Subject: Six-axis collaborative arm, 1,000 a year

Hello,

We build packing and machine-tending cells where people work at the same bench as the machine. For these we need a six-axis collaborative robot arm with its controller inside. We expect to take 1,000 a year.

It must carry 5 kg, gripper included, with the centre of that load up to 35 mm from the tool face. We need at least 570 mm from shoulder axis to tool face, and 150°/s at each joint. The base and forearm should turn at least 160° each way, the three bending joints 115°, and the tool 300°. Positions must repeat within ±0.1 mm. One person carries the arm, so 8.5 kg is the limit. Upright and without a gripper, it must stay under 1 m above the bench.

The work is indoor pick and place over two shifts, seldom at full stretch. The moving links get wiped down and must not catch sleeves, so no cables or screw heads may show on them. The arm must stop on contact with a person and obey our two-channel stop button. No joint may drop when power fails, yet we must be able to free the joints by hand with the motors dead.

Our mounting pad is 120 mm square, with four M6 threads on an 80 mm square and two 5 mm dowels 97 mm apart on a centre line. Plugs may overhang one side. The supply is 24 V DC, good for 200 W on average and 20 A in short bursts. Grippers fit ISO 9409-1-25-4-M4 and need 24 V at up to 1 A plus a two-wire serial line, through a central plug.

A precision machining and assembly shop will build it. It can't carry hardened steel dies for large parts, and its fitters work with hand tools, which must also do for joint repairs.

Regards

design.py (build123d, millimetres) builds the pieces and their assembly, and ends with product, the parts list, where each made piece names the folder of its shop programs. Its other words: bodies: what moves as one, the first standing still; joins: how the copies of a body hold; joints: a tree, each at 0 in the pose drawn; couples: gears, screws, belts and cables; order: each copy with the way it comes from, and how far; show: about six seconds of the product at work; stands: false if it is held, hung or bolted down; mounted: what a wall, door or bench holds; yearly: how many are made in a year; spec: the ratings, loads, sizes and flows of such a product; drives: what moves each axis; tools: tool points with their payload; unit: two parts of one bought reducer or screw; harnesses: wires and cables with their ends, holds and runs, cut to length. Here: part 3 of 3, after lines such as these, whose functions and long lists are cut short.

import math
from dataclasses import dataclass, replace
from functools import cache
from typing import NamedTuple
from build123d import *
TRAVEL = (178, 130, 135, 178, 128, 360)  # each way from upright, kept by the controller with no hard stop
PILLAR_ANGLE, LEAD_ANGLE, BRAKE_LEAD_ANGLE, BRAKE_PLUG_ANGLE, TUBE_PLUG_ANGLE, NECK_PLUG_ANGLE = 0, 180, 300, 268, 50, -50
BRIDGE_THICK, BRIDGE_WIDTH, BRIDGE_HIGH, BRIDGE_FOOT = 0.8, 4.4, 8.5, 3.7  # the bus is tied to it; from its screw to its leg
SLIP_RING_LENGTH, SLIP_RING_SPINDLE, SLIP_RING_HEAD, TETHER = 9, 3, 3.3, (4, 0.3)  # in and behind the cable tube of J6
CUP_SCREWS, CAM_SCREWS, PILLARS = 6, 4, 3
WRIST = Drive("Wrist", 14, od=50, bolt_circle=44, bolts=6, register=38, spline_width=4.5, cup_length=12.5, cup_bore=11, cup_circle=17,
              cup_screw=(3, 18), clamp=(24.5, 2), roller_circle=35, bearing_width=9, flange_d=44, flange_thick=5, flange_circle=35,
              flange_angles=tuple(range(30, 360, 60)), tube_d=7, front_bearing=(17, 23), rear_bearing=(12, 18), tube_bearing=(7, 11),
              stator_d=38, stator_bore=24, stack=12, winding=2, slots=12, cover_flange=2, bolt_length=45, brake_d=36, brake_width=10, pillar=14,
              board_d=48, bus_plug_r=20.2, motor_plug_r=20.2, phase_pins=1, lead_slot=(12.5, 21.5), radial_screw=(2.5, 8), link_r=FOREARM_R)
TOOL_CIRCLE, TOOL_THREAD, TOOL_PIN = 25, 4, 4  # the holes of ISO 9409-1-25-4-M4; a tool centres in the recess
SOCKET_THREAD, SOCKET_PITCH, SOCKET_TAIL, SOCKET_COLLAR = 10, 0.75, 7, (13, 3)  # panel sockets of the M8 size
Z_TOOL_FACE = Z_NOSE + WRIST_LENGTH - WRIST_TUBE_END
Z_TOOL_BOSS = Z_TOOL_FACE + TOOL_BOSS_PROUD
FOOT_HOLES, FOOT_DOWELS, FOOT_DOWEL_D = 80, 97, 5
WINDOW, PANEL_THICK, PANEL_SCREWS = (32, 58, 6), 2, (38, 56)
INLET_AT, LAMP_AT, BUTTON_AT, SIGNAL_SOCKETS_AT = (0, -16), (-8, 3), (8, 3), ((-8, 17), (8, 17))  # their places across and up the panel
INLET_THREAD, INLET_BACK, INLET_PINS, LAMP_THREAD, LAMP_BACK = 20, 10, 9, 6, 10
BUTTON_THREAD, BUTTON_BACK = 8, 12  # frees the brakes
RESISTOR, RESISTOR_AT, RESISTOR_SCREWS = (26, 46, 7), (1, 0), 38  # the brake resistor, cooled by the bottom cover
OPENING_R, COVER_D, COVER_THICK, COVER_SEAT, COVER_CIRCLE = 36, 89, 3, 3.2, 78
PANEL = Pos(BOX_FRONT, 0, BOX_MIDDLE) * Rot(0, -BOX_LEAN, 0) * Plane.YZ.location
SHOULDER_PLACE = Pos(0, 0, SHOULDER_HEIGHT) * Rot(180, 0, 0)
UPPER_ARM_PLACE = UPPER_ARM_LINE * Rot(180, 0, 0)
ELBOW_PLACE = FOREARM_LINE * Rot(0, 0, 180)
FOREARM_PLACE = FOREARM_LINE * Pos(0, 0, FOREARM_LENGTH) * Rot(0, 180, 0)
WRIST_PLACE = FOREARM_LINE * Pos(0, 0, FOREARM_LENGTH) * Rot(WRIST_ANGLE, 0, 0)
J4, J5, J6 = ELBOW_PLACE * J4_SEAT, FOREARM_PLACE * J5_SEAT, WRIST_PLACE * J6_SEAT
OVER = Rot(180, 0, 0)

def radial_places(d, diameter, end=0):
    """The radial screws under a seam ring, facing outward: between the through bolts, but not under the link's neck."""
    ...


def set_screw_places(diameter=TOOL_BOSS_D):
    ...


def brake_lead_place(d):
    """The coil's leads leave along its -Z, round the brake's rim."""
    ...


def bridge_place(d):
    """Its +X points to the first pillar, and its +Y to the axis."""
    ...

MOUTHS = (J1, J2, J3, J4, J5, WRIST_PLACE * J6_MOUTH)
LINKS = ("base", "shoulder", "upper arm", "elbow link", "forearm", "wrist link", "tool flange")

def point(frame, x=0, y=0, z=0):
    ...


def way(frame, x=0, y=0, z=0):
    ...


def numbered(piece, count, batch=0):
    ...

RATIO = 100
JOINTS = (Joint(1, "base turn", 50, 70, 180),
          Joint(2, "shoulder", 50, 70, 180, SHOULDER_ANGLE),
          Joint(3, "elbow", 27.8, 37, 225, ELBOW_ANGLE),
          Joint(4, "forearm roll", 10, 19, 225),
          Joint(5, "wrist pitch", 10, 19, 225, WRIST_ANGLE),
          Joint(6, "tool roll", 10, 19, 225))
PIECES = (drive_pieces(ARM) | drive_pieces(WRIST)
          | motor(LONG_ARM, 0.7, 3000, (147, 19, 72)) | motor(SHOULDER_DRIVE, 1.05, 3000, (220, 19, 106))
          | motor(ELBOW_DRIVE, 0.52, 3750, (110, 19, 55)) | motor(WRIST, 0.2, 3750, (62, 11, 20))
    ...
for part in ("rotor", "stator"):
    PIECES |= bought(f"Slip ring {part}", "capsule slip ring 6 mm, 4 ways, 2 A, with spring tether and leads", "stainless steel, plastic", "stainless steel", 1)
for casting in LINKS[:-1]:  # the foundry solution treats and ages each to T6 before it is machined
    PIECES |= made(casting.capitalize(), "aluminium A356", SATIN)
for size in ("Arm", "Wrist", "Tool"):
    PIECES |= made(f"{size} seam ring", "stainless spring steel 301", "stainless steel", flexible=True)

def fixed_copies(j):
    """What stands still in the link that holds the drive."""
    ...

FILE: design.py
def output_copies(j):
    ends = [*j.flange_screws, j.dowel, *j.guards] if j.flanged else ["Tool socket-1", "Socket screw-1", "Slip ring rotor-1"]
    return [j.flange, j.flexspline, j.tube, *ends, *j.many("cup screw", CUP_SCREWS),
            *j.each("output bearing inner ring", "clamp plate", "tube bearing inner ring", "output encoder ring")]


def rotor_copies(j):
    return [j.cam, *j.cam_screws, *j.each("rotor shaft", "tube seal", "motor rotor", "front bearing inner ring", "rear bearing inner ring",
                                          "brake disc", "motor encoder ring", "tube bearing outer ring")]


BODIES = {link: [f"{link.capitalize()}-1"] for link in LINKS[:-1]} | {"tool flange": []}
BODIES["wrist link"] += ["Nose ring-1", *numbered("Nose screw", WRIST.bolts)]
for joint in JOINTS:
    BODIES[joint.holder] += fixed_copies(joint)
    BODIES[joint.driven] += output_copies(joint)
    BODIES[f"{joint.name} rotor"] = rotor_copies(joint)


def joins(j):
    """Glue is retaining compound, and none has to be broken to open a drive.
    A guard is stretched over its tube. A seam ring needs no join: its groove holds it on both sides."""
    return [[*j.each("front bearing outer ring", "motor housing"), "glue"], [*j.each("front bearing inner ring", "rotor shaft"), "press"],
            [*j.each("rear bearing inner ring", "rotor shaft"), "press"], [*j.each("motor stator", "motor housing"), "glue"],
            [*j.each("motor rotor", "rotor shaft"), "glue"], [*j.each("motor encoder ring", "rotor shaft"), "glue"],
            [*j.each("tube seal", "rotor shaft"), "press"], [j.one("output encoder ring"), j.tube, "press"], [j.tube, j.flange, "glue"],
            [j.dowel, j.flange, "press"] if j.flanged else ["Slip ring rotor-1", j.tube, "press"],
            *([guard, j.tube, "press"] for guard in j.guards)]


def put(copies, direction=None, travel=90):
    copies = [copies] if isinstance(copies, str) else copies
    return {"put": copies, "from": direction, "travel": travel} if direction else {"put": copies}


def motor_group(j):
    """The motor with its brake, encoder ring and wave generator, built on the bench. The front bearing is bonded on a mandrel
    that centres it in the circular spline's register, so that the wave generator runs true within 0.02.
    Stator and rotor go in one after the other, in a jig; here they are one step"""
    return {"group": f"{j.name} motor", "steps": [
        put(j.one("motor housing")), put(j.each("front bearing outer ring", "front bearing inner ring"), j.back), put(j.one("rotor shaft"), j.front),
        put(j.each("motor stator", "motor windings", "motor rotor"), j.back), put(j.each("rear bearing outer ring", "rear bearing inner ring"), j.back),
        put(j.one("wave washer"), j.back), put(j.one("rear cover"), j.back), put(j.many("pillar", PILLARS), j.back),
        put(j.each("brake body", "brake disc"), j.back), put(j.many("brake screw", PILLARS), j.back), put(j.one("motor encoder ring"), j.back),
        put(j.one("tube seal"), j.front), put(j.cam, j.front), put(j.cam_screws, j.front)]}


def flange_group(j):
    return {"group": f"{j.name} flange", "steps": [put(j.flange), put(j.tube, j.back), put([j.guards[1], j.dowel], j.front)]}


def drive_steps(j):
    """A drive is built up backward from the link that it turns, so that no screw shows outside.
    The gear is packed with grease and its fixed faces take sealant; neither is drawn"""
    if j.flanged:
        first = [put(f"@{j.name} flange", j.back), put(j.flange_screws, j.back),
                 put(j.each("output bearing outer ring", "output bearing inner ring", "lip seal"), j.back)]
        last = [put(j.bridge, j.back), put(j.board_screws, j.back)]
    else:
        first = [put(j.tube, j.back), put("@tool bearing", j.back)]
        last = [put(["Slip ring rotor-1", "Slip ring stator-1"], j.back), put(j.board_screws, j.back), put("Tool socket-1", j.front, 12),
                put("Socket screw-1", way(J6 * set_screw_places()[0], z=1), 25)]
    return first + [put(copies, j.back) for copies in (
        j.flexspline, j.one("clamp plate"), j.many("cup screw", CUP_SCREWS), j.gear_housing, j.spline, f"@{j.name} motor", j.bolts,
        j.each("tube bearing outer ring", "tube bearing inner ring"), j.one("output encoder ring"), *j.guards[:1], j.board)] + last


def link_group(link, *joints):
    return {"group": link, "steps": [put(f"{link.capitalize()}-1"), *(step for j in joints for step in drive_steps(j))]}


def closing_steps(j):
    """The radial screws, and the seam ring sprung over them."""
    screws = zip(j.many("radial screw", j.drive.bolts - 1), radial_places(j.drive, j.drive.od))
    steps = [put(screw, way(MOUTHS[j.number - 1] * place, z=1), 10) for screw, place in screws]
    if j is WRIST_PITCH:
        steps[-1]["travel"] = 70  # it goes in between the two necks
    return [*steps, {"put": [j.band], "in_place": "opened"}]


BASE_TURN, SHOULDER_PITCH, ELBOW_PITCH, FOREARM_ROLL, WRIST_PITCH, TOOL_ROLL = JOINTS
OUTSIDE, INSIDE, ABOVE, BELOW = way(PANEL, z=1), way(PANEL, z=-1), [0, 0, 1], [0, 0, -1]
ORDER = [
    *map(motor_group, JOINTS), *map(flange_group, JOINTS[:5]),
    {"group": "tool bearing", "steps": [put(TOOL_ROLL.each("output bearing outer ring", "output bearing inner ring", "lip seal")),
                                        put("Nose ring-1", TOOL_ROLL.front), put(numbered("Nose screw", WRIST.bolts), TOOL_ROLL.front)]},
    link_group("shoulder", BASE_TURN), link_group("upper arm", SHOULDER_PITCH, ELBOW_PITCH), link_group("forearm", FOREARM_ROLL),
    link_group("wrist link", WRIST_PITCH), link_group("tool flange", TOOL_ROLL),
    {"group": "panel", "steps": [put("Connector panel-1"), put("Power inlet-1", INSIDE), put("Inlet nut-1", OUTSIDE),
                                 put(["Stop socket-1", "Ethernet socket-1", "Status lamp-1", "Release button-1"], OUTSIDE),
                                 put([*numbered("Socket nut", 2), "Lamp nut-1", "Button nut-1"], INSIDE)]},
    {"group": "boards", "steps": [put("Bottom cover-1"), put(numbered("Low pillar", 3), ABOVE), put(numbered("Pillar screw", 3), BELOW),
                                  put("Brake resistor-1", ABOVE), put(numbered("Resistor screw", 2), BELOW),
                                  put("Power board-1", ABOVE), put(numbered("High pillar", 3), ABOVE), put("Controller board-1", ABOVE),
                                  put(numbered("Controller screw", 3), ABOVE)]},
    put("Base-1"), put("@panel", OUTSIDE, 30), put(numbered("Panel screw", 4), OUTSIDE, 20),
    put("@shoulder", BASE_TURN.front, 65), *closing_steps(BASE_TURN),
    put("@upper arm", SHOULDER_PITCH.front, 120), *closing_steps(SHOULDER_PITCH),
    put("Elbow link-1", ELBOW_PITCH.back, 90), *closing_steps(ELBOW_PITCH),
    put("@forearm", FOREARM_ROLL.front, 55), *closing_steps(FOREARM_ROLL),
    put("@wrist link", WRIST_PITCH.front, 70), *closing_steps(WRIST_PITCH),
    put("@tool flange", TOOL_ROLL.front, 80), *closing_steps(TOOL_ROLL),
    put("@boards", BELOW, 45), put(numbered("Cover screw", 4), BELOW, 20)]


# ================================================================ wiring
# An outside supply of 24 V, 20 A feeds the power inlet and, by Supply, the power board with its 15 A fuse. From there Bus 1 to 6 chain the drivers:
# +24V, 15 A, for the motors: behind both stop switches and an ideal diode. The elbow's driver fuses it at 8 A for the wrist.
#   What the motors feed back goes, above 31.5 V, into the brake resistor, by Resistor leads.
# +24V_BRAKE, 2 A fuse: taken between the stop switches and that diode, so no motor can hold it up. It feeds the brakes and enables the gate drivers:
#   a stop shuts every brake and takes the torque off with no software. The release button, by Button, feeds this rail alone, so that the arm
#   can be moved by hand with its motors dead; a 24 V battery on the inlet will do for that.
# +24V_LOGIC, 2 A fuse, always on: each driver makes its own 5 V and 3.3 V from it; so does the power board for the controller, by Link.
# CAN FD is a twisted pair in each bus, and ends in 120 ohms on the controller and on the driver of J6.
# Each motor, with its Hall sensors and thermistor: its driver, by Motor leads. Each brake: a switch and a 0.5 A fuse on its driver, by Brake leads.
# Both angle sensors of a joint, and the heat sensor of its bridge, sit on its driver and need no cable.
# The tool has a switched 24 V, limited to 1 A, and an RS-485 pair of its own, by Slip ring leads, the slip ring and Tool leads.
# Stop button: outside, on the stop socket, by Stop. Each of its two pulsed channels clears the latch of one stop switch; the controller sets
#   the latches when the operator asks, can clear them, and tests each switch at every start. Status lamp: controller, by Lamp.
SMALL_LINES = ["CANH", "CANL", "+24V_LOGIC", "+24V_BRAKE"]
BUS = {"Arm": ["+24V"] * 6 + ["GND"] * 6 + SMALL_LINES, "Wrist": ["+24V"] * 3 + ["GND"] * 3 + SMALL_LINES}  # 3 A a contact
FUSED_BUS = ["+24V_WRIST" if net == "+24V" else net for net in BUS["Wrist"]]
SENSOR_LINES = ["+3V3", "GND", "HALL_A", "HALL_B", "HALL_C", "WINDING"]
BRAKE_LINES = ["COIL", "BRAKE"]
TOOL_LINES = ["+24V_TOOL", "GND", "TOOL_A", "TOOL_B"]
SUPPLY_LINES = ["+24V_IN", "+24V_IN", "GND", "GND"]
RESISTOR_LINES = ["+24V", "CLAMP_LOAD"]
CONTROLLER_LINK = ["+3V3", "GND", "CANH", "CANL", "GND", "WATCH_A", "WATCH_B", "PULSE_A", "PULSE_B", "RESET", "MID_WATCH", "BRAKE_WATCH", "CLAMP_WATCH", "FREE"]
STOP_LINES = ["FEED_A", "STOP_A", "FEED_B", "STOP_B"]
ETHERNET_LINES = ["TX+", "RX+", "TX-", "RX-"]  # IEC 61076-2-114, D coding: the pairs are 1 with 3, and 2 with 4
PHASE_AMPS = {"Arm": 7.5, "Wrist": 2.2}  # at the lasting torque
BUS_ACROSS = {"Arm": 5.3, "Wrist": 4.1}
COLOURS = ("red", "black", "yellow", "green", "brown", "blue", "white", "grey", "orange", "violet")
BUS_WIRES = {"+24V": "AWG22 PTFE flex red", "GND": "AWG22 PTFE flex black", "+24V_LOGIC": "AWG24 PTFE flex orange", "+24V_BRAKE": "AWG24 PTFE flex violet",
             "CANH": "AWG28 PTFE flex yellow", "CANL": "AWG28 PTFE flex green"}


class Leads(NamedTuple):
    """Free lengths at a driver: of motor and brake, and of each bus from its plug to its tie."""
    motor: float
    brake: float
    tube: float
    neck: float


LEADS = {"Arm": Leads(12.5, 17, 22, 37), "Wrist": Leads(11.5, 14, 19, 32)}


def motor_lines(d):
    """The pins of a motor's plug, column by column; None is an empty way."""
    phases = [f"PHASE_{phase}" for phase in "ABC"]
    if d.phase_pins > 1:
        return [*SENSOR_LINES[:2], *(net for phase in phases for net in [phase] * d.phase_pins + [None]), *SENSOR_LINES[2:]]
    return [net for k, phase in enumerate(phases) for net in (phase, SENSOR_LINES[2 * k], None, SENSOR_LINES[2 * k + 1])]


def plain_wires(nets, size, *amps):
    """(net, wire, amps) for each pin; the last current holds for the remaining wires."""
    return [(net, f"{size} {COLOURS[k % len(COLOURS)]}", amps[min(k, len(amps) - 1)]) for k, net in enumerate(nets)]


def harness(name, after, a, b, run, wires, holds=None, **more):
    """Wires from pin to like pin between two ends."""
    return {"name": name, "after": after, "ends": {"a": a, "b": b}, "holds": holds or {}, "runs": [{"via": ["a", *run, "b"], **more}],
            "wires": [[net, f"a.{k + 1}", f"b.{k + 1}", wire, amps] for k, (net, wire, amps) in enumerate(wires) if net]}


def on_board(copy, ref, **more):
    return {"board": copy, "ref": ref, **more}


def wire_end(copy, by, frame, pitch=1.2, **more):
    """Wires that leave along the frame's -Z, in a row along its Y."""
    return {"on": copy, "by": by, "at": point(frame), "out": way(frame, z=-1), "row": way(frame, y=1), "pitch": pitch, **more}


def drive_leads(j):
    """Both plugs sit at the rim of the driver's underside, in reach from the side."""
    d, after = j.drive, j.board_screws[-1]
    windings = j.frame * Rot(0, 0, LEAD_ANGLE) * Pos(d.lead_r, 0, d.z_leads)
    sensors, phases = plain_wires(motor_lines(d), "AWG28 PTFE", 0.02), plain_wires(motor_lines(d), "AWG22 PTFE", PHASE_AMPS[d.name] / d.phase_pins)
    return [harness(f"Motor leads {j.number}", after, wire_end(j.one("motor windings"), "lead", windings), on_board(j.board, "J3"),
                    [LEADS[d.name].motor], [fine if fine[0] in SENSOR_LINES else thick for fine, thick in zip(sensors, phases)]),
            harness(f"Brake leads {j.number}", after, wire_end(j.one("brake body"), "lead", j.frame * brake_lead_place(d), 0.8),
                    on_board(j.board, "J4"), [LEADS[d.name].brake], plain_wires(BRAKE_LINES, "AWG28 PTFE", 0.25))]


def points(frame, *places):
    return [point(frame, *place) for place in places]


def over_bridge(j, x, y):
    """The place of a bus that lies at the height of the tie bridge's top; x and y count in the bridge's distance from the axis."""
    d = j.drive
    return j.frame * bridge_place(d) * Pos(x * d.bridge_r, y * d.bridge_r, BRIDGE_HIGH + BUS_ACROSS[d.name] / 2)


def through_drive(j):
    """From the tie in half a turn to the axis, and along the cable tube."""
    return [point(over_bridge(j, -1.15, 0.5)), point(over_bridge(j, -0.65, 1)), *points(j.frame, (0, 0, j.drive.z_tube_end), (0, 0, j.drive.z_tube_front))]


def from_neck_plug(j):
    return [LEADS[j.drive.name].neck, point(over_bridge(j, 0.55, 0.55))]


def tied(j, for_tube):
    """Cable ties on the tie bridge keep a joint's twist off the plugs: one before the cable tube, one before the neck."""
    frame = over_bridge(j, -0.65 if for_tube else 0.85, 0)
    return {"tie": j.bridge, "at": point(frame), "along": way(frame, x=1), "after": j.board_screws[-1]}


def tube_plug(j):
    return on_board(j.board, "J2", after=j.board_screws[-1], fitted_in_place=True, keyed="blue label")


def neck_plug(j):
    return on_board(j.board, "J1", after=j.board_screws[-1], keyed="white label")


def bus(name, after, a, b, run, size, amps, **holds):
    """The amps are those of the motors beyond, at their lasting torque and full speed, as far as the fuses let them."""
    ways = BUS[size].count("GND")
    load = {"+24V": amps / ways, "GND": amps / ways, "+24V_LOGIC": 1.3, "+24V_BRAKE": 1.3}
    nets = [f"{first}>{net}" if first != net else net for first, net in zip(FUSED_BUS if a == neck_plug(ELBOW_PITCH) else BUS[size], BUS[size])]
    loom = harness(name, after, a, b, run, [(net, BUS_WIRES[line], round(load.get(line, 0.05), 2)) for net, line in zip(nets, BUS[size])], holds)
    if holds:  # past the tie, where they twist against tube and casting, the wires lie loose in a braid
        via = loom["runs"][0]["via"]
        cuts = [0, *map(via.index, holds), len(via) - 1]
        loom["runs"] = [{"via": via[m:n + 1]} | ({"cover": "braid"} if k == 1 else {}) for k, (m, n) in enumerate(zip(cuts, cuts[1:]))]
    return loom


def behind_panel(copy, by, place, depth, pitch):
    return wire_end(copy, by, PANEL * Pos(*place, -depth) * Rot(0, 0, 90), pitch)


# The lengths let each plug be put in before its drive, or the board stack, slides home.
# A bus that passes a cable tube is laid in its link while both mouths are open. The drive is built up over its crimped ends, which get their housing last
POWER, CONTROLLER = "Power board-1", "Controller board-1"
HARNESSES = [
    *(leads for j in JOINTS for leads in drive_leads(j)),
    harness("Supply", "@panel", behind_panel("Power inlet-1", "solder", INLET_AT, INLET_BACK, 3), on_board(POWER, "J1"),
            [75, [27, 0, 38], [12, 0, 41], [4, -8, 40], [14, -14, 42]], plain_wires(SUPPLY_LINES, "AWG18 silicone", 7.5)),
    harness("Stop", "@panel", behind_panel("Stop socket-1", "lead", SIGNAL_SOCKETS_AT[0], SOCKET_TAIL - PANEL_THICK, 1.2), on_board(POWER, "J3", keyed="red label"),
            [110, [32, -12, 52], [15, -22, 47], [-5, -24, 42], [20, 19, 34]], plain_wires(STOP_LINES, "AWG28 silicone", 0.01)),
    harness("Ethernet", "@panel", behind_panel("Ethernet socket-1", "lead", SIGNAL_SOCKETS_AT[1], SOCKET_TAIL - PANEL_THICK, 1.2),
            on_board(CONTROLLER, "J2", keyed="green label"), [100, [32, 12, 52], [15, 24, 47], [-8, 22, 46], [0, 15, 40]],
            plain_wires(ETHERNET_LINES, "AWG28 silicone", 0.02), cover="twisted"),

    harness("Lamp", "@panel", behind_panel("Status lamp-1", "lead", LAMP_AT, LAMP_BACK - PANEL_THICK, 2), on_board(CONTROLLER, "J3", keyed="white label"),
            [80, [28, -14, 44], [12, -29, 42], [-4, -26, 42], [4, -17, 43]], plain_wires(["+3V3", "LAMP"], "AWG28 silicone", 0.01)),
    harness("Button", "@panel", behind_panel("Release button-1", "lead", BUTTON_AT, BUTTON_BACK - PANEL_THICK, 2),
            on_board(CONTROLLER, "J4", keyed="yellow label"), [85, [29, 0, 46], [26, -18, 42], [6, -30, 41], [-5, -24, 41]],
            plain_wires(["+3V3", "FREE"], "AWG28 silicone", 0.01)),
    harness("Link", "Controller screw-3", on_board(POWER, "J4"), on_board(CONTROLLER, "J1"), [33],
            plain_wires(CONTROLLER_LINK, "AWG28 silicone", 0.3, 0.3, 0.05)),
    harness("Resistor leads", "Power board-1",
            wire_end("Brake resistor-1", "lead", Pos(RESISTOR_AT) * Pos(-RESISTOR[0] / 2, -18, COVER_SEAT + RESISTOR[2] / 2) * Rot(0, 90, 0), 3),
            on_board(POWER, "J5"), [20], plain_wires(RESISTOR_LINES, "AWG18 silicone", 3)),
    bus("Bus 1", BASE_TURN.board_screws[-1], neck_plug(BASE_TURN), on_board(POWER, "J2"),
        [95, [6, -21, 41], [-8, -18, 36], [-10, -6, 34], [0, 3, 37], [13, 6, 38]], "Arm", 15),
    bus("Bus 2", "Shoulder-1", tube_plug(BASE_TURN), neck_plug(SHOULDER_PITCH),
        [LEADS["Arm"].tube, "lower", 285, *through_drive(BASE_TURN),
         *points(SHOULDER_PLACE, (5, 0, 77), (20, 0, 72), (36, 18, 62), (46, 0, 52), (52, -18, 45)), "upper", *from_neck_plug(SHOULDER_PITCH)],
        "Arm", 15, lower=tied(BASE_TURN, True), upper=tied(SHOULDER_PITCH, False)),
    bus("Bus 3", "Upper arm-1", tube_plug(SHOULDER_PITCH), tube_plug(ELBOW_PITCH),
        [LEADS["Arm"].tube, "lower", 595, *through_drive(SHOULDER_PITCH),
         *points(UPPER_ARM_PLACE, (-62, 0, 254), (-67, 0, 245), (-58, 0, 228), (-43, 0, 212), (-22, 0, 188),
                 (0, 21, 158), (3, -21, 122), (20, 0, 84), (42, 0, 45), (49, 0, 10)),
         *through_drive(ELBOW_PITCH)[::-1], "upper", LEADS["Arm"].tube], "Arm", 14, lower=tied(SHOULDER_PITCH, True), upper=tied(ELBOW_PITCH, True)),
    bus("Bus 4", ELBOW_PITCH.board_screws[-1], neck_plug(ELBOW_PITCH), neck_plug(FOREARM_ROLL),
        [*from_neck_plug(ELBOW_PITCH), "lower", 160, *points(ELBOW_PLACE, (40, 16, 38), (34, 0, 50), (26, -17, 58), (8, 0, 68))],
        "Wrist", 7, lower=tied(ELBOW_PITCH, False)),
    bus("Bus 5", "Forearm-1", tube_plug(FOREARM_ROLL), neck_plug(WRIST_PITCH),
        [LEADS["Wrist"].tube, "lower", 220, *through_drive(FOREARM_ROLL),
         *points(FOREARM_PLACE, (5, 0, 61), (18, 0, 54), (28, 15, 44), (35, 0, 35), (38, -13, 25)), "upper", *from_neck_plug(WRIST_PITCH)],
        "Wrist", 5, lower=tied(FOREARM_ROLL, True), upper=tied(WRIST_PITCH, False)),
    bus("Bus 6", "Wrist link-1", tube_plug(WRIST_PITCH), neck_plug(TOOL_ROLL),
        [LEADS["Wrist"].tube, "lower", 285, *through_drive(WRIST_PITCH),
         *points(WRIST_PLACE, (47, 0, 8), (45, 0, 28), (38, 16, 38), (36, 0, 48), (30, -16, 52), (18, 0, 56))], "Wrist", 3, lower=tied(WRIST_PITCH, True)),
    harness("Slip ring leads", TOOL_ROLL.board_screws[-1], wire_end("Slip ring stator-1", "lead", J6 * Pos(0, 0, WRIST.z_tube_end - SLIP_RING_HEAD)),
            on_board(TOOL_ROLL.board, "J2"), [24], plain_wires(TOOL_LINES, "AWG28 PTFE", 1, 1, 0.05)),
    harness("Tool leads", TOOL_ROLL.board_screws[-1], wire_end("Slip ring rotor-1", "lead", J6 * Pos(0, 0, WRIST.z_tube_end + SLIP_RING_LENGTH) * OVER, 1),
            wire_end("Tool socket-1", "JST SH 4", J6 * Pos(0, 0, Z_TOOL_BOSS - SOCKET_TAIL), 1, fitted_in_place=True),
            [76], plain_wires(TOOL_LINES, "AWG28 PTFE flex", 1, 1, 0.05))]

product = {
    "name": "Six-axis collaborative robot arm",
    "yearly": 1000,
    "pieces": PIECES,
    "bodies": BODIES,
    "joins": [join for j in JOINTS for join in joins(j)],
    "joints": [*({"name": j.name, "type": "hinge", "on": j.parent, "moves": j.child, "at": point(j.frame, z=j.drive.cup_length + 4), "axis": j.axis,
                  "range": [-travel - j.pose, travel - j.pose]} for j, travel in zip(JOINTS, TRAVEL)),
               *({"name": f"{j.name} rotor", "type": "hinge", "on": j.holder, "moves": f"{j.name} rotor", "at": point(j.frame, z=j.drive.z_stack), "axis": j.axis}
                 for j in JOINTS)],
    "couples": [{"follows": f"{j.name} rotor", "drive": j.name, "ratio": -j.sense * RATIO, "between": [j.cam, j.flexspline], "unit": True} for j in JOINTS],
    "drives": [{"joint": j.name, "by": j.each("motor stator", "motor rotor"), "rated": j.rated, "peak": j.peak, "speed": j.speed, "brake": True} for j in JOINTS],
    "tools": [{"on": "Tool flange-1", "at": point(J6, z=Z_TOOL_FACE), "payload_kg": 5}],
    "harnesses": HARNESSES,
    "order": ORDER,
    "show": [
        {"move": {"base turn": -30, "shoulder": 90, "elbow": -16, "wrist pitch": -26}, "seconds": 1.5},
        {"move": {"shoulder": 55, "elbow": -31, "wrist pitch": 24, "tool roll": 90}, "seconds": 0.9},
        {"move": {"base turn": 70, "forearm roll": 90, "wrist pitch": -30, "tool roll": -90}, "seconds": 1.2},
        {"move": {"base turn": 150, "shoulder": 90, "elbow": -16, "forearm roll": 0, "wrist pitch": -26, "tool roll": -180}, "seconds": 1.2},
        {"move": {j.name: 0 for j in JOINTS}, "seconds": 1.7}],
    "stands": False,
    "mounted": ["Base-1"],
    "spec": {"grams": 7200, "volts": 24, "watts": 200, "mates": [["Tool flange-1", f"PCD {TOOL_CIRCLE}"], ["Base-1", f"holes {FOOT_HOLES}"]]},
}
